**Hand-over note: soft pneumatic wrist exoskeleton, right arm**

The customer is a research group that studies wrist training after a stroke. It will assemble and use the devices in its own experiments. It needs about 20 a year, each fitted to one wearer.

**What it does**
- It bends a relaxed or stiff wrist down and lets it rise again: at least 40° of flexion and 15° of extension, at 25°/s.
- Used palm down, it must overcome a wrist that resists with up to 0.5 N m.
- It carries the hand: 0.4 kg, centred 70 mm beyond the wrist.
- If the air fails, the hand must return to within 10° of level by itself.
- Wearers may raise the hand to 25° of extension by their own effort and tilt it 5° to either side. Neither may be blocked.
- Fingers and thumb stay free.

**The wearer**
- Forearm about 60 mm across near the wrist and 71 mm near the elbow.
- Hand 180 mm long and up to 90 mm broad.
- The forearm may press on the device with 50 N. Skin contact must be padded.

**Limits**
- At most 200 g on the arm.
- Hard parts no wider than 130 mm, to suit the armrest.
- Nothing further than 280 mm behind the wrist joint, so that the elbow stays free.
- Nothing electrical on the arm.

**Air**
- The group has a desktop unit that gives −0.7 to 2.3 bar at 3 l/min through a 6 mm line. It is relieved at 2.5 bar, and its stop button vents the line.

**Surroundings**
- Indoor laboratory use in supervised sessions.

**Our shop**
- A prototype workshop with machine tools, sheet work and several kinds of printer. Outside suppliers do moulding, casting, forging, springs, cut foam, finishing and catalogue parts.

## Design

**What the wrist asks for**

The hand's weight makes 0.4 × 9.81 × 0.070 = 0.27 N m about the wrist when it is level. A support in the palm, about 94 mm from the joint, then carries 2.9 N. The drive must overcome 0.5 N m of resistance plus whatever lifts the hand when the air fails. Palm down, the weight helps it. The frame has a load case of its own: 50 N from the forearm.

**No hinge at the joint**

A side hinge with a geared motor is the obvious layout. But the wrist's axis lies inside the arm and can only be estimated. If the hinge sits 5 mm off, a swing of 65° drags the palm support by 2 × 5 × sin 32.5° = 5.4 mm. A motor would also put wiring on the arm. Two air actuators at the sides, at only 20 mm each, make 93 + 40 = 133 mm with room for a 90 mm hand between them, which is over the width limit.

So one bellows lies along the back of the wrist and bends the hand down, and the wearer's own joint is the only pivot at the wrist. A second bellows for the return would need air at the moment the air has failed. A preloaded spring under the wrist does that job instead.

**Bellows and spring each need a sliding end**

The bellows' base strip hardly stretches and lies about 28 mm above the joint. Over 65° its path changes by 28 × 1.13 = 32 mm. With both ends fixed it would pull the hand piece along the skin. Its front end is therefore screwed to the hand bracket, and its rear end rides on a miniature ball guide sunk in the wrist cuff. The guide has 50 mm of travel: 24 mm back with the hand level, 44 mm at 30° of extension. At the front stop the strip is taut, which ends flexion at about 46° once a tape keeps it from stretching.

The spring's root slides for the same reason, on a flatter guide with 37 mm of travel, so the bar keeps its place in the palm.

With the hand blocked, the bellows tips its guide block with an estimated 1.6 N m, and sideways tilt adds 0.45 N m. Together that is 2.05 of the block's 2.3 N m static rating, which calls for the long block.

**The bellows**

Eight hollow ribs stand on a 2.2 mm base strip. Air swells them, their crowns push apart and the strip curls. All ribs share one pressure, so they narrow from 46 mm at the rear to 20 mm at the hand, which suits each fold's moment to its distance from the hand pad. The necks between ribs are solid bars, each with one 3.2 mm duct.

A moulded bellows would need cores that cannot come out through those ducts, or a glued seam under pressure. At 20 a year it is printed in one piece in flexible polyurethane resin, on its flank, and flushed from a drain hole under the last rib to the inlet. Only the drain plug and the inlet nipple are sealed joints.

I rate it at 0.25 N m a bar, or 0.57 N m at 2.3 bar. The estimate at the wrist is higher, 0.68 to 0.78 N m.

The soft end tabs cannot carry that moment. Aluminium angles, 2 mm thick at the rear and 1.5 mm at the front, are bonded into the end ribs and screwed down.

For speed, 65° at 25°/s takes 2.6 s, in which the supply gives 130 ml of free air. The rooms hold about 20 ml, so a swing of 3 bar takes 60 ml plus the swelling, and 38 ml for each metre of 6 × 4 mm supply line.

**A spring that balances the hand**

The spring should carry the hand's weight from level down and leave the bellows' moment to the wrist. A thin strip that is formed far past its working shape does this. It is 301 stainless in extra-hard temper, 0.5 mm thick, and narrows from 17 to 7 mm as its moment falls. It lifts with 3.3 N at level, 3.3 × 0.094 = 0.31 N m, and with 4.7 N at 45° of flexion, 4.7 × 0.070 = 0.33 N m. At level that is just over the hand's 0.27 N m, so the hand rises when the air is gone.

At the root, 4.7 N × 132 mm = 620 N mm on 17 × 0.5²/6 = 0.71 mm³ gives about 880 MPa, against a yield of 1350. A braided sleeve covers most of the strip.

**Frame: two cuffs and a rail**

One cuff lies over the forearm near the wrist, the other under it near the elbow. The hand's weight presses the first down and levers the second up, so both stay seated. A stiff wrist reverses this, so a 20 mm hook-and-loop strap closes round the forearm at the elbow cuff's rear end.

In a frame printed in one piece, a nylon rod of the rail's size would see about 125 MPa, against 48 at break. The rail is 6061 tube, 7.5 mm outside and 3.5 mm inside, cut to suit the arm. With 50 N on the elbow cuff its weakest section, where the end flat begins, sees 5.2 N m on 32 mm³, or 163 MPa. Twist brings that to about 170, against a yield of 240.

Both cuffs, the hand bracket, the tube clips and the spring's tip hub are sintered in PA12. Every wearer's set differs, so tooling has no use here. The cuffs stand on end in the printer, so that the layers run round the arm. Foam pads 2 mm thick stand proud of the hard faces that they line.

**Hand bracket and palm bar**

The bracket arches over the hand, 93 mm inside, with a side arm on the little-finger side only, so the thumb stays free. The hollow aluminium palm bar is drawn into the arm by an M3 screw. Its 5.95 mm journal turns in the reamed 6 mm bore of the spring's hub, so the spring's tip can take its own angle as the hand turns.

**Hose**

A soft silicone tube, 6 × 3 mm, runs from a push-in union on the elbow cuff through two clips on the rail to the first rib. Its arch folds as the bellows draws back. There are no cables.

**Assembly and service**

1. Screw the ball guide into the wrist cuff from below.
2. Push the rail in from behind, then the clips and the elbow cuff, and drive the cross screws.
3. Slide the spring in from the front as a unit with its guide and its padded hub, and screw the guide's block fast from above.
4. Fit the palm bar, the bracket with its two pads, the pivot screw and the grip.
5. Screw on the bellows, which is sealed and proved beforehand. It comes off again by four screws.
6. Fit the strap, union, tube and the cuffs' pads.

**Check against the brief**

- **Flexion 40°, extension 15°:** met by travel, 46° and 20°. A stiff wrist may reach only about 15° of extension; to be tested.
- **0.5 N m palm down:** an estimated 0.57 to 0.67 N m in flexion; to be tested. At my rating it would be only 0.57 − 0.33 + 0.19 = 0.43 N m at 45°, a miss; if the bellows gives no more than that, its ribs must grow.
- **25°/s:** the air suffices only with less than 70/38 = 1.8 m of supply line. The group must tell us its length; then to be tested.
- **Carrying the 0.4 kg hand:** 0.31 N m of lift against 0.27 at level; to be tested.
- **Return within 10° without air:** an estimated 2 to 4° of flexion with a relaxed wrist; to be tested. Near level only 0.31 − 0.27 = 0.04 N m is to spare, less the hand piece's own weight, so a stiff wrist can stop lower; more preload has to be worked out for it.
- **Own extension to 25°:** the runner allows 30°, but the spring's root meets its stop just past 20° and the strip must give from there; to be tested. The root slides 9 mm from level to 20°; for the last 5° it would need about 5 × 9/20 = 2 mm and has 1 mm left, so the strip must give 1 mm or so; its 48 mm first leg alone bends that far under about 1 N.
- **Tilt of 5° each way:** about 10° expected from bellows and strip without the tape named below; to be tested with it.
- **Fingers and thumb free:** the thumb side has only a short lip. The grip reaches 94 + 7 = 101 mm from the joint, about where the fingers of a 180 mm hand start; to be tried, and the bar moved back if it hinders them.
- **Padded skin contact:** met; pads and grip take the load. Hub and side arm could touch the hand bare, so both have 2 mm of foam where they face it, the arm's ending short of the turning hub; 93 − 2 = 91 mm still admits a 90 mm hand. The hub's stands 6.8 + 2 − 7 = 1.8 mm above the grip, so look for pressure marks on the palm there.
- **50 N from the forearm:** the rail sees 170 of 240 MPa with the load at its rear block, but about 230 with it 41 mm further back, at the pad's end. That is too near yield, so a thicker tube has to be worked out. The cuffs are estimated at about 22 of 48 MPa; to be tested.
- **2.5 bar:** missed until the bellows has the tape named below, as a slack wrist can be bent too far. The bellows' wall is estimated at 3.5 to 4.5 MPa, against 15 at break; to be tested, each unit under water. The silicone tube is rated for just 2.5 bar, so it has no margin there. Its wall sees only 0.25 × (6² + 3²)/(6² − 3²) = 0.42 MPa, though, and silicone breaks at about 7.
- **200 g:** the design figure is 150 g, but the pieces add up to about 172 g; met on that estimate, to be weighed.
- **130 mm wide:** met, about 111 mm.
- **280 mm behind the wrist:** met, about 252 mm; the supply line leaves rearward and must turn aside within the other 28.
- **Nothing electrical worn:** met.
- **Forearm, hand breadth and 6 mm line:** met; 60 and 71 mm across the pads, 93 mm over the hand, 91 with the side arm's foam, a 6 mm push-in union.

**Weak spots I accept, all but the last two**

- The wrist cuff is open below, so a strongly spastic wrist can tip the frame a little.
- With the thumb up the hand's weight no longer helps, and only about 0.36 N m is left. The device is not for use palm up.
- The spring sits on one side, so load rolls the bar slightly.
- At 2.5 bar a slack wrist can stretch the bellows to about 56°, which brings the spring to an estimated 1240 MPa, close to yield. That can't stay: a narrow tape that doesn't stretch must run along the base strip from anchor to anchor, to end flexion near 46°. Its width and the hold of its ends have still to be worked out: the bellows' 0.78 × 2.5/2.3 = 0.85 N m, over the 19 mm from strip to crowns, can pull it with about 45 N, and the front anchor's foot has only 7 mm for it behind the fork. It may stiffen the sideways tilt, so both have to be tested.
- The runner's block works near its rating, which its maker should confirm. At 2.5 bar it sees 1.6 × 2.5/2.3 + 0.45 = 2.19 of 2.3 N m, so without that word a larger block must go in.

For the research group: the model that follows is still without the tape, the thicker rail tube and the spring's added preload. That holds up its release, for the wearer's safety.

design.py (build123d, millimetres) builds the pieces and their assembly, and ends with product, the parts list, where each made piece names the folder of its shop programs. Its other words: bodies: what moves as one, the first standing still; joins: how the copies of a body hold; joints: a tree, each at 0 in the pose drawn; after: joints that move first; stops: copies that meet at the end of a range; loops: pins that close a linkage; order: each copy with the way it comes from, and how far; show: about six seconds of the product at work; stands: false if it is held, hung or bolted down; mounted: what a wall, door or bench holds; along: threaded on before the wire is fixed; tube: a soft hose that may be pinched shut; flexes: a piece that bends as the hinge; slings: cloth or cord fast to two bodies; in_place: wound, tied or threaded where it sits; yearly: how many are made in a year; spec: the ratings, loads, sizes and flows of such a product; drives: what moves each axis; tools: tool points with their payload. Part 1 of 2:

FILE: design.py
"""Soft pneumatic wrist exoskeleton for a right arm: x runs from elbow to hand, the little finger is at -y."""

import functools
import math

from build123d import *


# Common to the printed frame
EDGE = 0.9  # radius on edges that meet the skin
RIM_EDGE, CUFF_CORNER = 0.7, 10.0  # radius on the cuffs' rims, and of their corners on the thumb side
LEAD = 0.4  # lead-in at sockets and bores
PLAY = 0.2  # on each side, in a printed socket
RUN = 0.4  # on each side of what moves past a printed wall
INSERT_OVER, INSERT_L = 1.0, 4.0  # heat-set inserts: their hole is so much wider than the thread
M3, M3_PITCH, M3_CLOSE, M3_CLEAR, M3_SINK = 3.0, 0.5, 3.2, 3.4, 6.9  # ISO 10642 M3
M25, M25_PITCH, M25_CLOSE, M25_SINK = 2.5, 0.45, 2.7, 5.8  # ISO 10642 M2.5
M3_BUTTON = (5.7, 1.65)  # head of ISO 7380 M3: across, high
M2, M2_PITCH, M2_CLEAR, M2_HEAD_ROOM = 2.0, 0.4, 2.4, 4.4  # ISO 4762 M2
M2_WASHER = (6.0, 2.2, 0.5)  # wide washer under the rear anchor's screws: across, bore, thick
DRILL_POINT = 0.3  # of its diameter

# Rail and its blocks
RAIL_D, RAIL_L, RAIL_CHAMFER = 7.5, 126.0, 0.5
RAIL_BORE = 3.5  # drawn tube 7.5 x 2
RAIL_FLAT, FLAT_L = 2.75, 17.5  # above the axis, at both ends; they key into D-shaped sockets
RAIL_SLOPE = 1.5
RAIL_TIP = (-86.4, -50.0, 72.9)
BLOCK, BLOCK_EDGE = 14.0, 0.7
COLLAR_W, COLLAR_H = 12.0, 11.0
FRONT_BLOCK_X, FRONT_BLOCK_Z, FRONT_COLLAR_L = (-101.7, -68.0), 73.0, 3.1
FRONT_BLOCK_Y = (-57.0, -29.0)  # it holds the rail and the spring's guide side by side
NOSE_L, NOSE_Z, NOSE_WALL = 4.6, (66.4, 78.6), 1.2  # the collar from which the spring comes
REAR_BLOCK_L, REAR_COLLAR_L = 21.5, 4.5
REAR_BLOCK_AT = 122.0  # its middle, from the rail's tip
CROSS_SCREW_AT, CROSS_SCREW_L, CROSS_HEAD_Z = 7.0, 12.0, 5.6  # from each end of the rail; it draws the flat to the socket's roof, and stands in the floor as a pin

# Wrist cuff: its wall is full between block and crown, where it carries the rail, and thins on the thumb side
WRIST_R, WRIST_AXIS_Z = 37.0, 60.0
WRIST_BORE, WRIST_BORE_Z, WRIST_WRAP = 31.8, 59.0, 43.0  # tongue, screws and block all lie outside the bore; its axis; its end on the thumb side
WRIST_THIN = [(0, WRIST_R), (14, 34.3), (28, 32.6), (WRIST_WRAP + 2, 32.7)]  # degrees from the crown, and outer radius
HAUNCH_R = 14.0  # the fillet between block and shell
WRIST_REAR = [(-101.5, 99), (-104, 95), (-105.3, 89.5), (-104.4, 82), (-103.6, 73), (-100, 67.5)]
WRIST_FRONT = [(-72, 67.5), (-67, 73.5), (-64, 78.9), (-56.4, 83.6), (-48.6, 92), (-46, 99)]
TONGUE_X, TONGUE_Z, TONGUE_W = (-70.3, -26.2), (WRIST_BORE_Z + WRIST_BORE, 97.1), 22.0
TONGUE_BEVEL = 1.0  # round its underside, which lies on the arm
TONGUE_RAMP, TONGUE_CORNER = (8.0, 2.9), 3.0  # its rear end sinks into the shell: length, fall

# Miniature ball guides with the long block and a tapped rail: wide size 3 at the spring's root, size 5 under the bellows
GUIDE_H, GUIDE_BLOCK, GUIDE_CAP, GUIDE_GAP = 4.5, (20.0, 12.0), 2.5, 0.05  # height over all; the block's length and width; its end caps
GUIDE_UNDER, GUIDE_BLOCK_HOLES = 1.0, 8.0  # room under the block; its two M2 lie so far apart
GUIDE_RAIL, GUIDE_PITCH = (6.0, 2.7), 15.0
RUNNER_H, RUNNER_BLOCK, RUNNER_UNDER, RUNNER_RAIL = 6.0, (19.0, 12.0), 1.5, (5.0, 3.6)  # the same for size 5, whose two M2 lie side by side
GUIDE_SCREW_L, BLOCK_SCREW_L = 4.0, 3.0  # the screws that hold runner and tang end 0.7 or more under the rails' running face; the M2 of the root's block

# The runner, sunk in the tongue: the base strip keeps its length and lies 28 above the wrist's axis, so its rear end draws back as the hand rises
RUNNER_L, RUNNER_HOLES, RUNNER_SINK = 68.0, 5, 0.3  # its rail; the screws' heads lie so far under the bore
GUIDE_BLOCK_AT, CHANNEL_W, CHANNEL_STEP = -15.3, 13.0, 1.0  # the block's middle, from the first rib; its channel, whose ends are its stops
TRAVEL = (-48.8, 1.2)  # -24 with the hand level, -44 at 30 degrees of extension; on the front stop the base strip is taut, and ends flexion once a tape keeps it from stretching

# The spring's root slides out of the front block as the hand rises, so that the bar keeps its place in the palm: the guide's block is fast, and its rail moves
ROOT_BLOCK_X, ROOT_RAIL_X, ROOT_HOLE_X, ROOT_HOLES = -75.0, (-126.0, -64.0), -77.5, 4  # the block's middle; the rail's ends, its first hole and their number
ROOT_TRAVEL = (-1.0, 36.0)  # 26 with the hand level, 35 at 20 degrees of extension; the rail's tail meets the end of its sheath, and the tip of the screw in its last hole meets the block
SHEATH_WALL, POWDER_D = 1.0, 3.0  # round the rail's tail, behind the round rail; the hole in its end, by which it is blown clear
BLOCK_POCKET, BLOCK_POCKET_AT = (14.0, 4.0, 11.0), (-77.0, -53.5)  # it lightens the block from below

# Elbow cuff, about the middle of its block: its wall grows from the thumb's rim to the neck
ELBOW_R, ELBOW_AXIS = 41.0, (45.0, -7.0)
ELBOW_BORE, ELBOW_BORE_AXIS = 37.5, (45.9, -8.8)
ELBOW_WRAP, ELBOW_FLARE = 32.0, 62.0  # its end on the thumb side; from this angle the outside runs straight up to the block
ELBOW_FRONT = [(21, -14.7), (25, -15.5), (29.4, -18.6), (33.8, -25), (38.7, -37), (42.3, -43), (47.5, -49)]
ELBOW_REAR = [(-45.5, -49), (-45.5, -38), (-42.5, -31), (-33, -28.8), (-24, -26), (-19, -19.5), (-13, -15.6)]  # under the sleeve
NECK_REAR = [ELBOW_REAR[-1], (-8.7, -14.4), (-6.9, -11), (-8.5, -6)]
NECK_FRONT = [(13.5, -5), (16.2, -12), ELBOW_FRONT[0]]

# Hook-and-loop strap round the forearm and the elbow cuff's rear end: it takes the reaction when a stiff wrist is flexed; under the sleeve
STRAP_X, STRAP_W, STRAP_T, STRAP_LAP = -32.0, 20.0, 1.5, 80.0  # its ends lap by so many degrees; it is drawn round, and not pulled in to the arm
KEEPER_W, KEEPER_WALL, KEEPER_ANGLES = 6.0, 1.4, (-46.0, 14.0)  # the two loops through which it runs; between them it is bonded to the cuff

# Pads, which stand proud of everything hard
PAD_T = 2.0
WRIST_PAD = [((-100.0, -70.0), (-76.0, 38.0)), ((-70.0, -48.0), (-18.0, 18.0))]  # a T: each field's ends along the arm, and in degrees from the crown
TONGUE_PAD, TONGUE_PAD_X = (19.0, 20.0, 2.0), -36.7  # length, width, corner
ELBOW_PAD = [((-41.0, 33.0), (-29.0, 52.0))]

# Bellows: eight hollow ribs fanned about one centre below the base strip
RIBS, FAN, FIRST_RIB = 8, 3.7, 5.0
BASE_R, BASE_T, BASE_INSET = 166.0, 2.2, 0.6
FIRST_FOOT = (-23.0, 0, 98.9)
RIB_W = (46.0, 20.0)  # first and last: on one pressure, each fold's moment then suits its distance from the hand pad
RIB_SIDE = [(4.6, 1.2), (3.7, 3.8), (3.0, 7), (2.8, 11), (3.2, 14), (4.3, 16.6), (4.7, 19), (4.1, 21.3), (2.4, 23), (0, 23.7)]  # half thickness, height
RIB_FORM = [(0, 1, 1), (0.3, 1, 1), (0.55, 0.99, 1), (0.75, 0.96, 0.99), (0.9, 0.82, 0.96), (0.97, 0.6, 0.925), (1, 0.35, 0.89)]  # shares of width, thickness, height
# The room in a rib is round at foot and crown, and leaves a wall of 1.0 or more all round
ROOM_SIDE = [(0, 2), (1.6, 2.6), (2.25, 4.2), (1.8, 7), (1.55, 11), (1.95, 14.3), (3.05, 16.9), (3.5, 19.1), (3.0, 21), (1.75, 22.15), (0, 22.55)]
ROOM_FORM = [(0, 1, 1), (0.3, 1, 1), (0.55, 1, 1), (0.75, 0.98, 0.985), (0.9, 0.9, 0.945), (0.97, 0.68, 0.9), (1, 0.3, 0.86)]
ROOM_WAIST, FLANK_WALL = 6.0, 1.3  # the height toward which it shrinks at the flanks, and their wall
LINK_H, LINK_Z, LINK_INSET = 4.2, 9.8, 4.0  # the neck between two ribs is a solid bar, which stiffens their faces and carries the thrust; it ends so far inside their flanks
DUCT_D, DUCT_WALL = 3.2, 0.9  # one round duct through each neck, wide enough for the print to drain; it stands a little proud of the neck
INLET_D, INLET_L, INLET_Z, INLET_ROUND = 8.0, 8.2, 5.4, 4.0
INLET_Y = -9.0  # beside the rear anchor's screws, which stay in reach of the key
INLET_MOUTH, INLET_SOCKET, INLET_SOCKET_L = 5.6, 4.0, 4.5
PLUG_L = 2.2  # under the last rib: the print is flushed from here to the inlet, then plugged
REAR_TAB_L, REAR_TAB_T, REAR_TAB_W, REAR_TAB_SKIRT = 23.0, (3.5, 2.7), (37.0, 34.5), 1.2
FRONT_TAB_L, FRONT_TAB_T, FRONT_TAB_TIP_W = 14.0, (3.9, 2.7), 17.0
TAB_CORNER = 2.5

# Anchors: angles bonded into the end ribs with polyurethane adhesive, which take the bellows' moment past its soft tabs
ANCHOR_CORNER, BOND = 1.0, 0.1
UPRIGHT_AT, UPRIGHT_H, SLEEVE_WALL = 2.75, 15.0, 0.9  # its outer face, from the rib's middle; the wall round its pocket
REAR_ANCHOR, FRONT_ANCHOR = (22.8, 31.0, -INLET_Y, 2.0), (12.4, 14.0, 0.0, 1.5)  # length from the rib's middle, width, the place of the fork, and the thickness, which is also the bend's radius
REAR_CHAMFER = 7.5  # on the corners of the rear foot, which carry nothing
HEEL_LIP = 2.2  # the base strip reaches so far from the rib's middle under the anchor's bend, and is bonded to it there
FORK_W, FORK_END, FRONT_SCREWS = 5.4, 5.4, (9.0, 3.5)  # the upright is forked round the duct
REAR_SCREW_L, FRONT_SCREW_L = 4.0, 5.0  # on their washers, the rear screws end 0.9 above the guide's rail

# Inlet nipple: radius, length; a shank that is bonded in the bellows, and a barb for tube of 3 bore
NIPPLE_BORE = 2.5
NIPPLE = [(1.95, -4.2), (1.95, 0), (2.8, 0), (2.8, 0.8), (1.85, 0.8), (1.85, 5.3), (2.3, 5.3), (1.65, 8.5)]

# Hand bracket, in the hand's frame: along the back of the hand, and out of it
HAND_AT, HAND_SLOPE = (50.3, 0, 71.4), 36.0
HAND_W, ARCH_R, ARCH_CORNER, ARCH_TOP = 93.0, 150.0, 9.0, -1.4
ARM_WALLS, THUMB_WALLS = (4.4, 5.5), (1.8, 2.0)  # of the arch and of its side
THUMB_LIP = [(6.2, -9.5), (6.2, -14), (20.4, -14)]
BAND_REAR = [(-1, 1), (-1, -2.8), (3.6, -5.7), (10, -7.9)]
BAND_TRIM = [(-2, -15), (1.4, -26), (5, -34.5), (11, -41.5)]  # seen from above: it blunts the band's rear edge, which would run out to nothing
HEEL_TRIM = [(4, -30), (4, -45.5), BAND_TRIM[-1], (BAND_TRIM[-1][0], -30)]  # likewise under the notch, inside the side arm, where the edge faces the skin
NOTCH = [(10, -7.9), (11, -9.3), (10, -10.7)]
ARM_REAR = [(5, -15.3), (8.6, -17.8), (15.1, -21.7), (27.7, -29.2), (33.7, -33), (39, -38)]
ARM_FRONT = [(44, -30), (31.1, -23.5), (24.1, -19.8), (19.4, -16.3)]
BAND_FRONT = [(19.4, -16.3), (19.7, -11.5), (21.5, -7.6), (24.5, -4.4), (26, 1)]
ARM_HEEL, ARM_CORNER = (5, -11.5), 1.5
THUMB_FRONT = [(20.4, -9.5), *BAND_FRONT[-2:]]
OVAL, OVAL_AT, OVAL_GROOVE, OVAL_DEPTH = (10.0, 3.4), (13.0, -13.9), 1.0, 1.5  # a sunk outline on the side arm
BOSS_W, BOSS_L, BOSS_T, BOSS_SLOPE = 11.5, 14.0, 8.5, 31.0
BOSS_FACE_D, BOSS_FACE_T = 11.0, 1.5  # on its inner side, against the hub
SEAT_U, SEAT_W, SEAT_T = (-1.0, 27.0), 27.0, 6.0
SEAT_SLOT, SEAT_SLOTS, SEAT_PITCH, SEAT_SLOTS_U = (4.0, 22.0, 4.2), 3, 5.2, 17.5  # they lighten the seat, under its pad
POST_U, POST_W = (-0.5, 9.0), 14.0  # under the front anchor
HAND_PAD = (24.0, 24.0, 3.0)  # length, width, corner
ARM_PAD, ARM_PAD_AT = (30.0, 5.5, 1.5), (31.6, -28.0)  # the same for the side arm, and its middle; it ends short of the turning hub

# Spring, of strip in extra-hard temper that yields at 1350 MPa: the corners of its centre line, and the inner radius at each
# It is thin and far preloaded, so that it balances the hand's weight over the whole range and leaves the bellows' moment to the wrist
SPRING_Y, STRIP_T = -41.0, 0.5
ROOT_W, TIP_W, TAPER_X = 17.0, 7.0, (-66.0, 60.0)  # the strip narrows as its moment falls
TANG_Z, TANG_END = 72.2, -96.0
TANG_W, TANG_TAPER_X = 7.0, (-83.5, -77.0)  # behind its first screw
TIGHT_R = 3.2
SPRING_CORNERS = [(-64, TANG_Z, TIGHT_R), (-59.3, 57.5, 150), (-52.3, 24.4, 23), (8, 23.5, 120), (45, 9.9, 180)]
SPRING_FREE = [-9, -19, 46, -47, 5]  # degrees that each is formed further than it sits: 4.7 N on the bar as drawn, 3.3 N with the hand level
EYE_R, EYE_NECK, EYE_NECK_L, EYE_CURL = 4.1, 48.0, 2.3, 280.0
BRAID_T, BRAID_SIDE, BRAID_EDGE, BRAID_ENDS = 2.4, 0.85, 1.0, (38.0, 28.5)  # it stops short of the strip's ends by so much
WEAVE_PITCH, WEAVE_W, WEAVE_DEPTH = 2.0, 0.6, 0.3  # the grooves between the braid's ribs
HOLDER_T, HOLDER_FRONT, HOLDER_CORNER = 1.5, -67.0, 1.0  # the plate that clamps the tang to the guide's rail

# Palm pivot: the bar is fast in the bracket, and turns in the hub
PIVOT = (68.2, 7.0)
HUB_D = 13.6  # round, so that it stands no higher in the palm as the hand turns
HUB_PAD = [((-8.7, 3.3), (-50.0, 85.0))]  # its ends, toward the little finger, and degrees from the hub's top toward the fingers
HUB_L, PIVOT_BORE, END_PLAY = 13.0, 6.0, 0.2  # the play is on each side
HUB_MOUTH = [(-3, -0.2), (-9, 1), (-9, -1.4), (-5.3, -2.1), (-3.2, -3.6)]
BAR_D, BAR_L, BAR_CHAMFER = 8.0, 85.0, 0.4
JOURNAL_D, SOCKET_L = 5.95, 6.5  # the journal's end bottoms in the bracket's boss
BAR_THREAD_L, BAR_DRILL_D, BAR_DRILL_L = 8.5, 2.5, 10.5
BAR_BORE, BAR_BORE_L = 6.8, 57.0
TOMMY_D, TOMMY_AT = 3.0, 23.5  # a cross hole holds the bar while its screw is tightened
HEAD_ROOM, PIVOT_SCREW_L = (7.0, 1.0), 10.0
GRIP_D, GRIP_BORE, GRIP_L = 14.0, 7.2, 65.0  # under the palm

# Air tube of silicone, 6 x 3, its clips and its union
TUBE_D, TUBE_BORE = 6.0, 3.0
CLIP_L, CLIP_WALL, CLIP_SPAN, CLIP_EYE = 4.2, 1.2, 7.9, 6.6
CLIP_BORE, CLIP_SLIT = 7.1, 1.2  # slit, and sprung open on the rail
CLIPS = [(92.5, 16.0), (46.4, -14.0)]  # from the rail's tip, and turned down by
TUBE_CLIMB = [(-213.4, -43, 30.9), (-207, -46, 35.1), (-200.9, -51.6, 44.7), (-195, -56.1, 57.1), (-187.7, -57.4, 64.3)]
TUBE_ARCH = [(-117.5, -57, 77.2), (-100.9, -50.5, 83.5), (-83.9, -37.8, 92.6), (-66.5, -23.1, 101.8), (-51.9, -12.4, 105.9)]
UNION_D, UNION_X_ENDS, UNION_DEPTH, UNION_WAIST = 10.5, (-15.0, 5.0), 13.0, 8.5  # push-in for the 6 x 4 supply line, and a barb
UNION_R = 49.8  # its saddle stands on the strap's first keeper
SADDLE_L, SADDLE_WALL, SADDLE_GAP, SADDLE_PINCH = 4.6, 1.2, 7.5, 0.08

# Motion
WRIST_RANGE = (-65.0, 1.0)  # drawn at 45 degrees of flexion: 20 of extension, by vacuum and spring, to 46 of flexion; the runner has room for 30, but just past 20 the spring's root meets its stop and the strip must give
WRIST_AXIS = (-2.0, 70.0)  # the wearer's own
WRIST_HINGE = 3  # in ribs from the first
SPRING_HINGE = (-62.0, SPRING_Y, 65.0)
WRIST_SPEED = 25.0  # degrees a second
NM_PER_BAR, RATED_BAR, PEAK_BAR = 0.25, 2.3, 2.5  # the bellows' rating at the wrist, where it gives 0.29 to 0.34; the working pressure; the relief valve's
HAND_KG, ARM_PUSH = 0.4, 50.0  # the forearm may press on a cuff with so many newtons

# Places that follow from the sizes
RAIL = Pos(RAIL_TIP) * Rot(0, -RAIL_SLOPE, 0)
ELBOW = RAIL * Pos(-REAR_BLOCK_AT, 0, 0)
STRAP = Pos(STRAP_X, *ELBOW_AXIS)  # on the elbow cuff, like the union
UNION = STRAP * Rot(KEEPER_ANGLES[0], 0, 0) * Pos(0, 0, -UNION_R)
HAND = Pos(HAND_AT) * Rot(0, HAND_SLOPE, 0)
PALM = Pos(PIVOT[0], SPRING_Y, PIVOT[1])
ALONG_X, ALONG_Y, OUTWARD = Rot(0, 90, 0), Rot(-90, 0, 0), Rot(90, 0, 0)
FLIP, ABOUT, ON_BASE = Rot(180, 0, 0), Rot(0, 0, 180), (Align.CENTER, Align.CENTER, Align.MIN)
RAIL_ENDS = [RAIL * ABOUT, RAIL * Pos(-RAIL_L, 0, 0)]  # x runs from each end into the rail
CARRIAGE = Pos(FIRST_FOOT) * Pos(GUIDE_BLOCK_AT, 0, -RUNNER_H)
GUIDE = CARRIAGE * Pos(sum(TRAVEL) / 2, 0, 0)
GUIDE_XS = [(k - (RUNNER_HOLES - 1) / 2) * GUIDE_PITCH for k in range(RUNNER_HOLES)]
GUIDE_SCREWS = [Pos(GUIDE.position.X + x, 0, TONGUE_Z[0] + RUNNER_SINK) * FLIP for x in GUIDE_XS]
BLOCK_XS = (-GUIDE_BLOCK_HOLES / 2, GUIDE_BLOCK_HOLES / 2)
ROOT_BLOCK_HOLES, RUNNER_BLOCK_HOLES = [(x, 0) for x in BLOCK_XS], [(0, y) for y in BLOCK_XS]
BOSS_FACE_Y = BOSS_FACE_T - HAND_W / 2
BAR_END = Pos(PIVOT[0], BOSS_FACE_Y - SOCKET_L, PIVOT[1])
JOURNAL_L = SOCKET_L + HUB_L + 2 * END_PLAY
ROOT = Pos(0, SPRING_Y, TANG_Z + STRIP_T / 2)  # the face of the guide's rail that bears the tang
ROOT_XS = [ROOT_HOLE_X - k * GUIDE_PITCH for k in range(ROOT_HOLES)]
TANG_XS = ROOT_XS[:2]
ROOT_MIDDLE = sum(ROOT_RAIL_X) / 2
ROOT_RAIL_XS = [x - ROOT_MIDDLE for x in ROOT_XS]
HOLDER = ROOT * Pos(0, 0, -STRIP_T - HOLDER_T)
ROOT_SCREWS = [*[HOLDER * Pos(x, 0, 0) * FLIP for x in TANG_XS], ROOT * Pos(ROOT_XS[-1], 0, 0) * FLIP]
ROOT_BLOCK_SCREWS = [Pos(ROOT_BLOCK_X + x, SPRING_Y, NOSE_Z[1]) for x in BLOCK_XS]
STRIP_WIDTHS = [(TANG_END, TANG_W), (TANG_TAPER_X[0], TANG_W), (TANG_TAPER_X[1], ROOT_W), (TAPER_X[0], ROOT_W), (TAPER_X[1], TIP_W)]


def fanned(angle):
    """A place on the base strip, so many degrees further round the bellows."""
    return Pos(0, 0, -BASE_R) * Rot(0, angle, 0) * Pos(0, 0, BASE_R)


def rib_place(k):
    return Pos(FIRST_FOOT) * Rot(0, FIRST_RIB, 0) * fanned(k * FAN)


def clip_place(at, turn):
    return RAIL * Pos(-at, 0, 0) * Rot(turn, 0, 0)


def spot(place, x=0.0, y=0.0, z=0.0):
    return tuple((place * Pos(x, y, z)).position)


def way(place, x=0.0, y=0.0, z=0.0):
    return tuple((place * Pos(x, y, z)).position - place.position)


REAR_TAB = Pos(FIRST_FOOT) * ABOUT  # on both tabs, x runs outward from the end rib
FRONT_TAB = rib_place(RIBS - 1)
NIPPLE_AT = rib_place(0) * Pos(-INLET_L, INLET_Y, INLET_Z) * Rot(0, -90, 0)
REAR_HOLES = [(x - GUIDE_BLOCK_AT, y) for x, y in RUNNER_BLOCK_HOLES]
FRONT_HOLES = [(FRONT_SCREWS[0], s * FRONT_SCREWS[1]) for s in (-1, 1)]


# ---- features that several pieces share

def flowing(points, start, end):
    """A spline through the points that starts and ends along these directions."""
    return Edge.make_spline([Vector(p) for p in points], [Vector(start).normalized(), Vector(end).normalized()], scale=False)


def sunk_hole(clear, sink, length, relief=3.0):
    """Room for a countersunk screw whose head's face lies at z = 0, shank toward -z."""
    with BuildPart() as hole:
        with BuildSketch(Plane.XZ):
            Polygon((0, relief), (0, -length), (clear / 2, -length), (clear / 2, (clear - sink) / 2 + 0.1), (sink / 2, 0.1), (sink / 2, relief), align=None)
        revolve(axis=Axis.Z)
    return hole.part


def rail_socket(depth):
    """Room for an end of the rail, which lies along +x: a D with its lead-in, and the hole of the cross screw."""
    r, roof = RAIL_D / 2 + PLAY, FLAT_L - 2
    with BuildPart() as room:
        with BuildSketch():
            Polygon((-PLAY, 0), (depth + 1, 0), (depth + 1, r + LEAD), (depth, r + LEAD), (depth - LEAD, r), (-PLAY, r), align=None)
        revolve(axis=Axis.X)
        with BuildSketch(Plane.XZ):
            Polygon((-1, RAIL_FLAT), (roof, RAIL_FLAT), (roof + 1.5, RAIL_FLAT + 1.5), (-1, RAIL_FLAT + 1.5), align=None)
        extrude(amount=RAIL_D, both=True, mode=Mode.SUBTRACT)
        with Locations((CROSS_SCREW_AT, 0, CROSS_HEAD_Z)):
            add(sunk_hole(M3_CLOSE, M3_SINK, CROSS_SCREW_L + 1))
    return room.part


def polar(axis, radius, angle, side=1):
    """A point across the arm, so many degrees from the crown (1) or the keel (-1) toward the thumb."""
    return (axis[0] + radius * math.sin(math.radians(angle)), axis[1] + side * radius * math.cos(math.radians(angle)))


def shell(outline, section, radius, axis, side, wrap):
    """A cuff's wall of this section across the arm: as much as the outline covers of a cylinder along x, and no further round than wrap."""
    arc = [(-150, *polar(axis, radius, a, side)) for a in (-110, 0, wrap)]
    skin = (Face.extrude(Edge.make_three_point_arc(*arc), (300, 0, 0)) & outline).faces()[0]
    with BuildPart() as wall:
        thicken(skin, BLOCK * 0.7, both=True)
        rim = wall.faces().sort_by(Axis.Y)[-1]
        fillet(rim.edges().sort_by(SortBy.LENGTH)[:2], CUFF_CORNER)
        extrude(Plane.YZ * section, amount=150, both=True, mode=Mode.INTERSECT)
        sides = wall.faces().filter_by(lambda face: abs(face.normal_at().X) < 1e-6 and face.area > 150)
        fillet([e for face in sides for e in face.edges() if sum(e in other.edges() for other in sides) == 1], RIM_EDGE)
    return wall.part


def pad(radius, fields):
    """Foam that lines a radius about the x axis, on its upper side."""
    with BuildPart() as foam:
        for (rear, front), (first, last) in fields:
            with BuildSketch(Plane.XZ.rotated((-last, 0, 0))):
                with Locations((rear, radius - PAD_T)):
                    Rectangle(front - rear, PAD_T, align=Align.MIN)
            revolve(axis=Axis.X, revolution_arc=last - first)
    return foam.part


def flat_pad(size):
    with BuildPart() as foam:
        with BuildSketch():
            RectangleRounded(*size)
        extrude(amount=PAD_T)
    return foam.part


# ---- forearm frame

def root_room():
    """Room in the front block for the spring's root and its guide, which go in from the front; heights are from the rail's face on the tang."""
    mouth, tail = FRONT_BLOCK_X[1] + 2 * NOSE_L, ROOT_RAIL_X[0] + ROOT_TRAVEL[0]
    seat, under = ROOT_BLOCK_X - GUIDE_BLOCK[0] / 2 - PLAY, -STRIP_T - HOLDER_T - RUN
    groove = M3_BUTTON[0] + 2 * RUN
    bend = TANG_END + spring_bends()[0][0] + ROOT_TRAVEL[0] + TIGHT_R - 2 * RUN
    ways = [  # rear, front, width, floor, roof
        (seat, mouth, GUIDE_BLOCK[1] + 2 * PLAY, 0, GUIDE_H),  # the guide's block
        (tail, mouth, GUIDE_RAIL[0] + 2 * RUN, under, GUIDE_RAIL[1] + 2 * RUN),  # its rail, whose tail rises under load
        (tail, seat, M3 + 2 * RUN, 0, GUIDE_SCREW_L + 2 * RUN),  # the tip of the stop screw
        (TANG_END + ROOT_TRAVEL[0] - RUN, mouth, TANG_W + 2 * RUN, under, RUN),  # the tail of the tang and of its holder
        (seat, mouth, ROOT_W + 2 * RUN, under, RUN),  # their wide part
        (bend, mouth, ROOT_W + 2 * RUN, -BLOCK, 0),  # the spring's first leg
        (TANG_XS[-1] + ROOT_TRAVEL[0] - groove / 2, mouth, groove, under - M3_BUTTON[1], 0),  # the heads of the tang's screws
    ]
    with BuildPart() as room:
        for rear, front, width, floor, roof in ways:
            with Locations((rear, 0, floor)):
                Box(front - rear, width, roof - floor, align=(Align.MIN, Align.CENTER, Align.MIN))
        with Locations(Pos(tail, 0, -STRIP_T) * ALONG_X):
            Cylinder(POWDER_D / 2, 6 * SHEATH_WALL)
    return room.part


def make_wrist_cuff():
    (x0, x1), (y0, y1), axis = FRONT_BLOCK_X, FRONT_BLOCK_Y, (0, WRIST_AXIS_Z)
    with BuildPart() as outline:
        with BuildSketch(Plane.XZ):
            with BuildLine():
                add([flowing(WRIST_REAR, (-0.7, -0.7), (1, 0)), flowing(WRIST_FRONT, (1, 0), (0.2, 1))])
                Line(WRIST_REAR[-1], WRIST_FRONT[0])
                Line(WRIST_FRONT[-1], WRIST_REAR[0])
            make_face()
        extrude(amount=2 * WRIST_R, both=True)
    with BuildSketch() as section:
        with BuildLine():
            full = ThreePointArc(*[polar(axis, WRIST_R, a) for a in (-90, -45, 0)])
            thin = flowing([polar(axis, radius, a) for a, radius in WRIST_THIN], full % 1, Vector(1, 0).rotate(Axis.Z, -WRIST_THIN[-1][0]))
            add(thin)
            Polyline(thin @ 1, axis, full @ 0)
        make_face()
        with Locations((0, WRIST_BORE_Z)):
            Circle(WRIST_BORE, mode=Mode.SUBTRACT)
    with BuildPart() as tongue:
        (rear, front), (under, top), (ramp, fall) = TONGUE_X, TONGUE_Z, TONGUE_RAMP
        with BuildSketch(Plane.XZ):
            Polygon((rear - ramp, under), (front, under), (front, top), (rear, top), (rear - ramp, top - fall), align=None)
        extrude(amount=TONGUE_W / 2, both=True)
        fillet(tongue.edges().filter_by(Axis.Z).group_by(Axis.X)[-1], TONGUE_CORNER)
        chamfer(tongue.edges().group_by(Axis.Z)[0].sort_by(Axis.X)[1:], TONGUE_BEVEL)
        fillet(tongue.edges().filter_by(Axis.Y).group_by(Axis.X)[-1].sort_by(Axis.Z)[-1], RIM_EDGE)
    with BuildPart() as block:
        with Locations(((x0 + x1) / 2, (y0 + y1) / 2, FRONT_BLOCK_Z)):
            Box(x1 - x0, y1 - y0, BLOCK)
        chamfer(block.edges(), BLOCK_EDGE)
        # the rail's collar, and the sheath of the guide's tail
        sheath_w, sheath_h = GUIDE_RAIL[0] + 2 * (RUN + SHEATH_WALL), HOLDER_T + STRIP_T + GUIDE_SCREW_L + 3 * RUN + 2 * SHEATH_WALL
        with BuildSketch(Plane.YZ.offset(x0)):
            with Locations((RAIL_TIP[1] - COLLAR_W / 2, FRONT_BLOCK_Z)):
                RectangleRounded(SPRING_Y + sheath_w / 2 + NOSE_WALL - RAIL_TIP[1] + COLLAR_W / 2, COLLAR_H, BLOCK_EDGE, align=(Align.MIN, Align.CENTER))
        extrude(amount=-FRONT_COLLAR_L)
        with BuildSketch(Plane.YZ.offset(x0)):
            with Locations((SPRING_Y, HOLDER.position.Z - RUN - SHEATH_WALL)):
                RectangleRounded(sheath_w, sheath_h, BLOCK_EDGE, align=(Align.CENTER, Align.MIN))
        extrude(amount=ROOT_RAIL_X[0] + ROOT_TRAVEL[0] - 2 * SHEATH_WALL - x0)
        # the spring's collar
        with BuildSketch(Plane.YZ.offset(x1 - BLOCK_EDGE)):
            with Locations((SPRING_Y, NOSE_Z[0])):
                RectangleRounded(ROOT_W + 2 * (RUN + NOSE_WALL), NOSE_Z[1] - NOSE_Z[0], BLOCK_EDGE, align=(Align.CENTER, Align.MIN))
        extrude(amount=NOSE_L + BLOCK_EDGE)
        # haunch from the block's top into the shell
        with BuildSketch(Plane.YZ.offset(x0 + BLOCK_EDGE)):
            top, reach = FRONT_BLOCK_Z + BLOCK / 2, WRIST_R - PLAY / 2 + HAUNCH_R
            lean = -math.degrees(math.acos((top + HAUNCH_R - WRIST_AXIS_Z) / reach))
            foot = (polar(axis, reach, lean)[0], top)
            with BuildLine():
                arc = TangentArc(foot, polar(axis, reach - HAUNCH_R, lean), tangent=(1, 0))
                Polyline(arc @ 1, polar(axis, WRIST_BORE - 1, lean), (y1, top - 2), (foot[0], top - 2), foot)
            make_face()
        extrude(amount=x1 - x0 - 2 * BLOCK_EDGE)
        with Locations(Pos(x0, 0, WRIST_BORE_Z) * ALONG_X):
            Cylinder(WRIST_BORE, 4 * WRIST_R, mode=Mode.SUBTRACT)
    with BuildPart() as cuff:
        add(shell(outline.part, section.sketch, WRIST_R, axis, 1, WRIST_WRAP))
        add([tongue.part, block.part])
        # the rail's socket
        add(RAIL_ENDS[0] * rail_socket(RAIL_TIP[0] - x0 + FRONT_COLLAR_L), mode=Mode.SUBTRACT)
        # the room of the spring's guide, and the screws of its block
        add(ROOT * root_room(), mode=Mode.SUBTRACT)
        with BuildSketch(Plane.XY.offset(NOSE_Z[1])):
            with Locations(*[(place.position.X, SPRING_Y) for place in ROOT_BLOCK_SCREWS]):
                Circle(M2_HEAD_ROOM / 2)
            with Locations((ROOT_BLOCK_X + BLOCK_XS[1], SPRING_Y)):
                Rectangle(NOSE_L, M2_HEAD_ROOM, align=(Align.MIN, Align.CENTER))
        extrude(amount=GUIDE_H, mode=Mode.SUBTRACT)
        with Locations(*ROOT_BLOCK_SCREWS):
            Hole(M2_CLEAR / 2, BLOCK_SCREW_L)
        with Locations((*BLOCK_POCKET_AT, FRONT_BLOCK_Z - BLOCK / 2)):
            Box(*BLOCK_POCKET, align=ON_BASE, mode=Mode.SUBTRACT)
        # the runner's channel, the groove that locates its rail, and its screws
        channel = RUNNER_BLOCK[0] + TRAVEL[1] - TRAVEL[0]
        with Locations(GUIDE):
            Box(channel, RUNNER_RAIL[0] + 2 * PLAY, RUNNER_H, align=ON_BASE, mode=Mode.SUBTRACT)
        with Locations(GUIDE * Pos(0, 0, CHANNEL_STEP)):
            Box(channel, CHANNEL_W, RUNNER_H, align=ON_BASE, mode=Mode.SUBTRACT)
        with Locations(*GUIDE_SCREWS):
            add(sunk_hole(M25_CLOSE, M25_SINK, GUIDE_SCREW_L), mode=Mode.SUBTRACT)
    return cuff.part


def band(radius, thickness, width, degrees=360.0):
    """A ring about the x axis, or so much of its upper side."""
    with BuildPart() as piece:
        with BuildSketch(Plane.XZ.rotated((-degrees / 2, 0, 0))):
            with Locations((0, radius + thickness / 2)):
                Rectangle(width, thickness)
        revolve(axis=Axis.X, revolution_arc=degrees)
    return piece.part


def make_elbow_cuff():
    with BuildPart() as outline:
        with BuildSketch(Plane.XZ):
            with BuildLine():
                front = flowing(ELBOW_FRONT, (1, -0.1), (0.7, -0.7))
                rear = flowing(ELBOW_REAR, (0, 1), (1, 0.3))
                add([front, rear, flowing(NECK_REAR, rear % 1, (-0.5, 1)), flowing(NECK_FRONT, (0, -1), front % 0)])
                Line(NECK_REAR[-1], NECK_FRONT[0])
                Line(ELBOW_FRONT[-1], ELBOW_REAR[0])
            make_face()
        extrude(amount=3 * ELBOW_R, both=True)
    with BuildSketch() as section:
        with BuildLine():
            keel = ThreePointArc(*[polar(ELBOW_AXIS, ELBOW_R, a, -1) for a in (ELBOW_WRAP + 2, 0, -ELBOW_FLARE)])
            flare = Line(keel @ 1, keel @ 1 + (keel % 1) * ELBOW_R)
            Polyline(flare @ 1, (ELBOW_AXIS[0], (flare @ 1).Y), keel @ 0)
        make_face()
        with Locations(ELBOW_BORE_AXIS):
            Circle(ELBOW_BORE, mode=Mode.SUBTRACT)
    with BuildPart() as block:
        Box(REAR_BLOCK_L, BLOCK, BLOCK)
        chamfer(block.edges(), BLOCK_EDGE)
        with BuildSketch(Plane.YZ.offset(REAR_BLOCK_L / 2)):
            RectangleRounded(COLLAR_W, COLLAR_H, BLOCK_EDGE)
        extrude(amount=REAR_COLLAR_L)
    with BuildPart() as saddle:
        with BuildSketch(Plane.YZ):
            Circle(UNION_WAIST / 2 + SADDLE_WALL)
            with Locations((0, UNION_WAIST / 2 + SADDLE_WALL)):
                Rectangle(KEEPER_W - 1, 2 * SADDLE_WALL)
            Circle((UNION_WAIST - SADDLE_PINCH) / 2, mode=Mode.SUBTRACT)
            with Locations((0, -UNION_D / 2)):
                Rectangle(SADDLE_GAP, UNION_D, mode=Mode.SUBTRACT)
        extrude(amount=SADDLE_L / 2, both=True)
    with BuildPart() as keeper:
        gap, half = STRAP_T + RUN, STRAP_W / 2 + RUN
        with BuildSketch(Plane.XZ) as loop:
            with Locations((0, 1 - ELBOW_R)):
                Rectangle(2 * (half + KEEPER_WALL), 1 + gap + KEEPER_WALL, align=(Align.CENTER, Align.MAX))
                fillet(loop.vertices().group_by(Axis.Y)[0], KEEPER_WALL)
                Rectangle(2 * half, 1 + gap, align=(Align.CENTER, Align.MAX), mode=Mode.SUBTRACT)
        extrude(amount=KEEPER_W / 2, both=True)
    with BuildPart() as cuff:
        add(shell(outline.part, section.sketch, ELBOW_R, ELBOW_AXIS, -1, ELBOW_WRAP))
        add([block.part, UNION * saddle.part, *[STRAP * Rot(angle, 0, 0) * keeper.part for angle in KEEPER_ANGLES]])
        # the rail's socket
        add(ELBOW.inverse() * RAIL_ENDS[1] * rail_socket(RAIL_L - REAR_BLOCK_AT + REAR_BLOCK_L / 2 + REAR_COLLAR_L), mode=Mode.SUBTRACT)
    return cuff.part


def make_rail():
    with BuildPart() as rail:
        with BuildSketch(Plane.YZ):
            Circle(RAIL_D / 2)
            Circle(RAIL_BORE / 2, mode=Mode.SUBTRACT)
        extrude(amount=-RAIL_L)
        chamfer(rail.edges().filter_by(GeomType.CIRCLE).group_by(SortBy.RADIUS)[-1], RAIL_CHAMFER)
        with BuildSketch(Plane.XY.offset(RAIL_FLAT)):
            with Locations((0, 0), (-RAIL_L, 0)):
                Rectangle(2 * FLAT_L, 2 * RAIL_D)
        extrude(amount=RAIL_D, mode=Mode.SUBTRACT)
        with Locations((-CROSS_SCREW_AT, 0), (CROSS_SCREW_AT - RAIL_L, 0)):
            Hole(M3 / 2)
    return rail.part


def make_tube_clip():
    with BuildPart() as clip:
        with BuildSketch(Plane.YZ) as shape:
            Circle(RAIL_D / 2 + CLIP_WALL)
            with Locations((-CLIP_SPAN, 0)):
                Circle(CLIP_EYE / 2 + CLIP_WALL)
            fillet([v for v in shape.vertices() if -CLIP_SPAN < v.X < 0], 2 * CLIP_WALL)
            Circle(CLIP_BORE / 2, mode=Mode.SUBTRACT)
            with Locations((-CLIP_SPAN, 0)):
                Circle(CLIP_EYE / 2, mode=Mode.SUBTRACT)
            Rectangle(RAIL_D, CLIP_SLIT, align=(Align.MIN, Align.CENTER), mode=Mode.SUBTRACT)
        extrude(amount=CLIP_L / 2, both=True)
    return clip.part


def make_wrist_pad():
    return pad(WRIST_BORE, WRIST_PAD)


def make_tongue_pad():
    return flat_pad(TONGUE_PAD)


def make_elbow_pad():
    return pad(ELBOW_BORE, ELBOW_PAD)


# ---- bellows

def rib_loft(side, form, width, waist):
    """A whole rib, or the room in it: its profile, which thins toward both flanks and shrinks toward the waist. One that starts on its middle is round there too."""
    rows = [(-w, t, h) for w, t, h in form[:0:-1]] + form
    closed = side[0][0] == 0
    profile = [*side, *[(-x, z) for x, z in side[::-1] if x]]
    with BuildPart() as rib:
        for w, t, h in rows:
            points = [(x * t, waist + (z - waist) * h) for x, z in profile]
            with BuildSketch(Plane.XZ.offset(w * width / 2)):
                with BuildLine():
                    add(Edge.make_spline(points, periodic=closed, parameters=list(range(len(points) + closed))))
                    if not closed:
                        Line(points[-1], points[0])
                make_face()
        loft()
    return rib.part


def rib_width(k):
    return RIB_W[0] + (RIB_W[1] - RIB_W[0]) * k / (RIBS - 1)


def link(k, hollow=False):
    """The neck from rib k to the next, or the duct in it. The ducts run in a line from the inlet to the middle of the last rib."""
    with BuildPart() as neck:
        with BuildSketch(Plane(rib_place(k + 0.5) * Plane.YZ.location)):
            with Locations((INLET_Y * (1 - k / (RIBS - 2)), LINK_Z)):
                Circle(DUCT_D / 2 + (0 if hollow else DUCT_WALL))
            if not hollow:
                with Locations((0, LINK_Z)):
                    SlotOverall(rib_width(k + 0.5) - 2 * LINK_INSET, LINK_H)
        extrude(amount=BASE_R * math.radians(FAN) / 2 + hollow * DUCT_WALL / 2, both=True)
    return neck.part


def tab(length, thickness, rib_w, tip_w, skirt=0.0):
    """A tab that runs outward from an end rib, and thins and narrows toward its tip."""
    foot, half = RIB_SIDE[0][0], rib_w / 2 - BASE_INSET
    edge = [(-1, half), (foot, half), (length, tip_w / 2)]
    with BuildPart() as leaf:
        with BuildSketch(Plane.XZ):
            Polygon((-1, 0.1), (1, 0), (foot, -skirt), (length, -skirt), (length, thickness[1]), (-1, thickness[0]), align=None)
        extrude(amount=rib_w, both=True)
        with BuildSketch() as plan:
            Polygon(*edge, *[(x, -y) for x, y in edge[::-1]], align=None)
            fillet(plan.vertices().group_by(Axis.X)[-1], TAB_CORNER)
        extrude(amount=UPRIGHT_H, both=True, mode=Mode.INTERSECT)
    return leaf.part


def upright(lean, out, height):
    """A point of an anchor's upright: so far outward of its outer face, at this height above the tab's underside."""
    return ((UPRIGHT_AT + out) / math.cos(math.radians(lean)) - height * math.tan(math.radians(lean)), height)


def fork_gap(at, grow=0.0):
    with BuildPart() as gap:
        with Locations((FORK_END - grow, at)):
            Box(2 * FORK_END, FORK_W - 2 * grow, 3 * UPRIGHT_H, align=(Align.MAX, Align.CENTER, Align.CENTER))
    return gap.part


def anchor(size, holes, lean=0.0, cropped=0.0):
    length, width, fork, sheet = size
    inner, outer = upright(lean, 0, sheet), upright(lean, -sheet, 0)
    top = Vector(upright(lean, 0, UPRIGHT_H))
    across = Vector(-sheet, 0).rotate(Axis.Z, lean)
    with BuildPart() as angle:
        with BuildSketch(Plane.XZ) as side:
            Polygon(outer, (length, 0), (length, sheet), inner, top, top + across, align=None)
            fillet(side.vertices().sort_by_distance(inner)[0], sheet)
            fillet(side.vertices().sort_by_distance(outer)[0], 2 * sheet)
        extrude(amount=width / 2, both=True)
        add(fork_gap(fork), mode=Mode.SUBTRACT)
        if cropped:
            chamfer(angle.edges().filter_by(Axis.Z).group_by(Axis.X)[-1], cropped)
        ends = [e for e in angle.edges() if abs(e.length - sheet) < 0.01 and (e.center().X > length - 0.1 or e.center().Z > UPRIGHT_H - 1)]
        fillet(ends, ANCHOR_CORNER)
        with Locations(*holes):
            Hole(M2_CLEAR / 2)
    return angle.part


def make_rear_anchor():
    return anchor(REAR_ANCHOR, REAR_HOLES, FIRST_RIB, REAR_CHAMFER)


def make_front_anchor():
    return anchor(FRONT_ANCHOR, FRONT_HOLES)


def anchor_sleeve(size, lean=0.0):
    """The wall round an upright's pocket, inside the end rib."""
    grow = BOND + SLEEVE_WALL
    inward = -size[3] - grow
    with BuildPart() as sleeve:
        with BuildSketch(Plane.XZ) as side:
            Polygon(*[upright(lean, *p) for p in ((inward, 1), (grow, 1), (grow, UPRIGHT_H + grow), (inward, UPRIGHT_H + grow))], align=None)
            fillet(side.vertices().sort_by(Axis.Y)[-2:], grow)
        extrude(amount=size[1] / 2 + grow, both=True)
        add(fork_gap(size[2], grow), mode=Mode.SUBTRACT)
    return sleeve.part


def anchor_pocket(size, holes, lean=0.0, run_out=0.0):
    """Room for an anchor that is pushed in from below, past the soft lip under its bend, and for the heads of its screws."""
    length, sheet, under = size[0] + BOND + run_out, size[3], -2 * REAR_TAB_SKIRT
    inner, inward = upright(lean, BOND, sheet + BOND), -sheet - BOND
    heel = upright(lean, inward, -BOND)
    with BuildPart() as pocket:
        with BuildSketch(Plane.XZ) as side:
            Polygon(heel, (length, -BOND), (length, sheet + BOND), inner, upright(lean, BOND, UPRIGHT_H + BOND), upright(lean, inward, UPRIGHT_H + BOND), align=None)
            fillet(side.vertices().sort_by_distance(inner)[0], sheet - BOND)
            fillet(side.vertices().sort_by_distance(heel)[0], 2 * sheet + BOND)
            with Locations((HEEL_LIP, under)):
                Rectangle(length - HEEL_LIP, sheet - under, align=Align.MIN)
        extrude(amount=size[1] / 2 + BOND, both=True)
        add(fork_gap(size[2], BOND), mode=Mode.SUBTRACT)
        with Locations(*holes):
            Cylinder(M2_HEAD_ROOM / 2, 3 * sheet, align=ON_BASE)
    return pocket.part


# At the relief valve's pressure its wall sees 3.5 MPa, and 4.5 at the ducts' mouths
def make_bellows():
    with BuildPart() as base:
        for k in (0, (RIBS - 1) / 2, RIBS - 1):
            with BuildSketch(Plane(rib_place(k) * Plane.YZ.location)):
                with Locations((0, BASE_T / 2)):
                    RectangleRounded(rib_width(k) - 3 * BASE_INSET, BASE_T, BASE_T / 4)
        loft()
    with BuildPart() as boss:
        with BuildSketch(Plane.XZ):
            with BuildLine():
                shoulder = Polyline((INLET_D / 2, -INLET_ROUND), (INLET_D / 2, -INLET_L), (0, -INLET_L), (0, 0), (INLET_MOUTH / 2, 0))
                TangentArc(shoulder @ 0, shoulder @ 1, tangent=(0, 1))
            make_face()
        revolve(axis=Axis.Z)
    with BuildPart() as rooms:
        add([rib_place(k) * rib_loft(ROOM_SIDE, ROOM_FORM, rib_width(k) - 2 * FLANK_WALL, ROOM_WAIST) for k in range(RIBS)])
        add([link(k, hollow=True) for k in range(RIBS - 1)])
    with BuildPart() as bellows:
        add(base.part)
        add([rib_place(k) * rib_loft(RIB_SIDE, RIB_FORM, rib_width(k), RIB_SIDE[0][1]) for k in range(RIBS)])
        add([link(k) for k in range(RIBS - 1)])
        add([REAR_TAB * tab(REAR_TAB_L, REAR_TAB_T, *REAR_TAB_W, REAR_TAB_SKIRT), FRONT_TAB * tab(FRONT_TAB_L, FRONT_TAB_T, RIB_W[1], FRONT_TAB_TIP_W)])
        add(NIPPLE_AT * boss.part)
        add(rooms.part, mode=Mode.SUBTRACT)
        # the anchors' pockets
        add([REAR_TAB * anchor_sleeve(REAR_ANCHOR, FIRST_RIB), FRONT_TAB * anchor_sleeve(FRONT_ANCHOR)])
        add([REAR_TAB * anchor_pocket(REAR_ANCHOR, REAR_HOLES, FIRST_RIB, run_out=1), FRONT_TAB * anchor_pocket(FRONT_ANCHOR, FRONT_HOLES)], mode=Mode.SUBTRACT)
        # room in the rear tab for the washers
        with BuildSketch(Plane(REAR_TAB)), Locations(*REAR_HOLES):
            Circle(M2_WASHER[0] / 2 + PLAY)
        extrude(amount=REAR_TAB_T[0], mode=Mode.SUBTRACT)
        # inlet and drain
        with Locations(NIPPLE_AT):
            CounterBoreHole(DUCT_D / 2, INLET_SOCKET / 2, INLET_SOCKET_L, depth=INLET_L)
        with Locations(FRONT_TAB):
            Hole(DUCT_D / 2, 2 * PLUG_L)
    return bellows.part


def make_drain_plug():
    with BuildPart() as plug:
        Cylinder((DUCT_D - BOND) / 2, PLUG_L, align=ON_BASE)
        chamfer(plug.edges().filter_by(GeomType.CIRCLE), LEAD - BOND)
    return plug.part

def make_inlet_nipple():
    with BuildPart() as nipple:
        with BuildSketch(Plane.XZ):
            Polygon((NIPPLE_BORE / 2, NIPPLE[0][1]), *NIPPLE, (NIPPLE_BORE / 2, NIPPLE[-1][1]), align=None)
        revolve(axis=Axis.Z)
    return nipple.part


# ---- hand

def arch_section(half, inset=0.0):
    """The bracket's section so far inside its crown."""
    top, radius = ARCH_TOP - inset, ARCH_R - inset
    spring = top - radius + math.sqrt(radius**2 - half**2)
    with BuildSketch() as section:
        with BuildLine():
            ThreePointArc((-half, spring), (0, top), (half, spring))
            Polyline((half, spring), (half, -HAND_W), (-half, -HAND_W), (-half, spring))
        make_face()
        fillet(section.vertices().group_by(Axis.Y)[-1], ARCH_CORNER - inset)
    return section.sketch


def half_arch(outline, walls):
    """What the outline covers of the arch over the hand."""
    with BuildPart() as half:
        with BuildSketch(Plane.YZ):
            add(arch_section(HAND_W / 2 + walls[1]))
            add(arch_section(HAND_W / 2, walls[0]), mode=Mode.SUBTRACT)
        extrude(amount=HAND_W, both=True)
        add(outline, mode=Mode.INTERSECT)
    return half.part


def make_hand_bracket():
    u, _, w = (HAND.inverse() * PALM).position
    inner = -HAND_W / 2
    with BuildPart() as arm:
        # little-finger side: notch and side arm
        with BuildSketch(Plane.XZ) as near:
            with BuildLine():
                Polyline(BAND_REAR)
                ThreePointArc(NOTCH)
                Polyline(NOTCH[-1], ARM_HEEL, ARM_REAR[0])
                Spline(ARM_REAR)
                Line(ARM_REAR[-1], ARM_FRONT[0])
                Spline(ARM_FRONT)
                Spline(BAND_FRONT)
                Line(BAND_FRONT[-1], BAND_REAR[0])
            make_face()
            fillet([near.vertices().sort_by_distance(p)[0] for p in (ARM_HEEL, ARM_REAR[0], ARM_FRONT[-1])], ARM_CORNER)
        extrude(amount=HAND_W)
        with BuildSketch(Plane.XY.offset(NOTCH[1][1])):
            with BuildLine():
                Spline(BAND_TRIM)
                Polyline(BAND_TRIM[-1], (BAND_TRIM[-1][0], -HAND_W), (BAND_TRIM[0][0], -HAND_W), BAND_TRIM[0])
            make_face()
        extrude(amount=2 * SEAT_T, mode=Mode.SUBTRACT)
        with BuildSketch(Plane.XY.offset(NOTCH[1][1])):
            Polygon(*HEEL_TRIM, align=None)
        extrude(amount=-SEAT_T, mode=Mode.SUBTRACT)
    with BuildPart() as thumb:
        # thumb side: a short lip that leaves the thumb free
        with BuildSketch(Plane.XZ) as far:
            with BuildLine():
                Polyline(*BAND_REAR[:-1], *THUMB_LIP, *THUMB_FRONT, close=True)
            make_face()
            fillet([far.vertices().sort_by_distance(p)[0] for p in THUMB_LIP[1:]], 2 * ARM_CORNER)
        extrude(amount=-HAND_W)
    with BuildPart() as post:
        with BuildSketch(Plane.XY.offset(-1)):
            with Locations((sum(POST_U) / 2, 0)):
                RectangleRounded(POST_U[1] - POST_U[0], POST_W, ARM_CORNER)
        extrude(amount=SEAT_T)
        split(bisect_by=Plane(HAND.inverse() * FRONT_TAB), keep=Keep.BOTTOM)
    with BuildPart() as bracket:
        # seat on the crown, with the post of the front anchor
        with BuildSketch(Plane.YZ.offset(SEAT_U[0])):
            RectangleRounded(SEAT_W, SEAT_T, EDGE, align=(Align.CENTER, Align.MAX))
        extrude(amount=SEAT_U[1] - SEAT_U[0])
        add([post.part, half_arch(arm.part, ARM_WALLS), half_arch(thumb.part, THUMB_WALLS)])
        with BuildSketch(Plane.XY.offset(-SEAT_T)):
            with Locations((SEAT_SLOTS_U, 0)), GridLocations(SEAT_PITCH, 0, SEAT_SLOTS, 1):
                RectangleRounded(*SEAT_SLOT[:2], EDGE)
        extrude(amount=SEAT_SLOT[2], both=True, mode=Mode.SUBTRACT)
        with Locations(*[HAND.inverse() * FRONT_TAB * Pos(hole) for hole in FRONT_HOLES]):
            Hole((M2 + INSERT_OVER) / 2, INSERT_L + 1)
        with BuildSketch(Plane.XZ.offset(ARM_WALLS[1] - inner)):
            with Locations(OVAL_AT):
                SlotOverall(*OVAL)
                SlotOverall(*[size - 2 * OVAL_GROOVE for size in OVAL], mode=Mode.SUBTRACT)
        extrude(amount=-OVAL_DEPTH, mode=Mode.SUBTRACT)
        # boss of the palm pivot, with the bar's socket
        with BuildSketch(Plane.XZ.offset(-inner)):
            with Locations(Pos(u, w) * Rot(0, 0, -BOSS_SLOPE)):
                Circle(BOSS_W / 2)
                Rectangle(BOSS_L, BOSS_W, align=(Align.MAX, Align.CENTER))
        extrude(amount=BOSS_T)
        chamfer(bracket.faces().sort_by(Axis.Y)[0].edges(), LEAD)
        with Locations(Pos(u, inner, w) * ALONG_Y):
            Cylinder(BOSS_FACE_D / 2, BOSS_FACE_T, align=ON_BASE)
        with Locations(Pos(u, BOSS_FACE_Y, w) * ALONG_Y):
            CounterSinkHole(PIVOT_BORE / 2, PIVOT_BORE / 2 + LEAD, SOCKET_L, counter_sink_angle=90)
        with Locations(Pos(u, inner - BOSS_T, w) * OUTWARD):
            CounterBoreHole(M3_CLEAR / 2, HEAD_ROOM[0] / 2, HEAD_ROOM[1], depth=BOSS_T)
    return bracket.part


def make_hand_pad():
    return flat_pad(HAND_PAD)


def make_arm_pad():
    return flat_pad(ARM_PAD)


# ---- spring and palm bar

def spring_bends():
    """From the tang on: the straight before each bend, its angle (upward is positive), and its inner radius."""
    neck, r = math.radians(EYE_NECK), EYE_R + STRIP_T / 2
    eye = Vector(PIVOT) - Vector(math.sin(neck), math.cos(neck)) * r
    corners = [Vector(TANG_END, TANG_Z), *[Vector(c[:2]) for c in SPRING_CORNERS], eye - Vector(math.cos(neck), -math.sin(neck)) * EYE_NECK_L, eye]
    legs = [b - a for a, b in zip(corners, corners[1:])]
    turns = [math.atan2(b.Y, b.X) - math.atan2(a.Y, a.X) for a, b in zip(legs, legs[1:])]
    radii = [c[2] for c in SPRING_CORNERS] + [TIGHT_R]
    cuts = [0, *[(radius + STRIP_T / 2) * math.tan(abs(turn) / 2) for radius, turn in zip(radii, turns)], 0]
    straights = [leg.length - a - b for leg, a, b in zip(legs, cuts, cuts[1:])]
    return list(zip(straights, [*map(math.degrees, turns), EYE_CURL], [*radii, EYE_R]))


def spring_line():
    at, heading = Vector(TANG_END, TANG_Z), Vector(1, 0)
    with BuildLine() as line:
        for straight, angle, radius in spring_bends():
            leg = Line(at, at + heading * straight)
            bend = JernArc(leg @ 1, heading, radius + STRIP_T / 2, angle)
            at, heading = bend @ 1, bend % 1
    return Plane.XZ * line.wire()


def strip_width(x):
    for (a, first), (b, second) in zip(STRIP_WIDTHS, STRIP_WIDTHS[1:]):
        if x <= b:
            return first + (second - first) * (x - a) / (b - a)
    return TIP_W


def strip_plan(stations, side=0.0):
    """The corners of an outline that is as wide as the strip at these stations, and so much more on each side."""
    edge = [(x, strip_width(x) / 2 + side) for x in stations]
    return [*[(x, -y) for x, y in edge], *edge[::-1]]


def tapered(path, thickness, stations, side=0.0):
    """A band along the path that has the strip's plan."""
    with BuildPart() as leaf:
        with BuildSketch(Plane(path @ 0, x_dir=(0, 1, 0), z_dir=path % 0)):
            Rectangle(2 * ROOT_W, thickness)
        sweep(path=path)
        with BuildSketch():
            Polygon(*strip_plan(stations, side), align=None)
        extrude(amount=2 * TANG_Z, both=True, mode=Mode.INTERSECT)
    return leaf.part


@functools.cache
def make_spring():
    """Drawn under the hand's weight and the bellows' push, at 890 MPa; 620 with the hand level. Free, it curls up over its root."""
    with BuildPart() as spring:
        add(tapered(spring_line(), STRIP_T, (TANG_END - 1, *TANG_TAPER_X, *TAPER_X, PIVOT[0] + HUB_D)))
        with Locations(*[(x, 0, TANG_Z + STRIP_T) for x in TANG_XS]):
            Hole(M3_CLEAR / 2, 2 * STRIP_T)
    return spring.part


def make_spring_braid():
    line = spring_line()
    path = line.trim(BRAID_ENDS[0] / line.length, 1 - BRAID_ENDS[1] / line.length)
    with BuildPart() as weave:
        for k in range(1, int(path.length / WEAVE_PITCH)):
            at = k * WEAVE_PITCH / path.length
            with BuildSketch(Plane(path @ at, x_dir=(0, 1, 0), z_dir=path % at)):
                Rectangle(2 * ROOT_W, 2 * BRAID_T)
                RectangleRounded(strip_width((path @ at).X) + 2 * (BRAID_SIDE - WEAVE_DEPTH), BRAID_T - 2 * WEAVE_DEPTH, BRAID_EDGE - WEAVE_DEPTH, mode=Mode.SUBTRACT)
        extrude(amount=WEAVE_W / 2, both=True)
    with BuildPart() as braid:
        add(tapered(path, BRAID_T, (TAPER_X[0], TAPER_X[1] + 2), BRAID_SIDE))
        sides = braid.faces().filter_by(lambda face: abs(face.normal_at().Y) > 0.9)
        fillet([e for face in sides for e in face.edges() if abs(e.length - BRAID_T) > 0.05], BRAID_EDGE)
        add([weave.part, make_spring()], mode=Mode.SUBTRACT)
    return braid.part


def make_root_holder():
    """The plate under the spring's tang, whose moment it leads into the guide's rail."""
    with BuildPart() as holder:
        with BuildSketch() as plan:
            Polygon(*strip_plan((TANG_END, *TANG_TAPER_X, HOLDER_FRONT)), align=None)
            fillet(plan.vertices(), HOLDER_CORNER)
            with Locations(*[(x, 0) for x in TANG_XS]):
                Circle(M3_CLEAR / 2, mode=Mode.SUBTRACT)
        extrude(amount=HOLDER_T)
    return holder.part
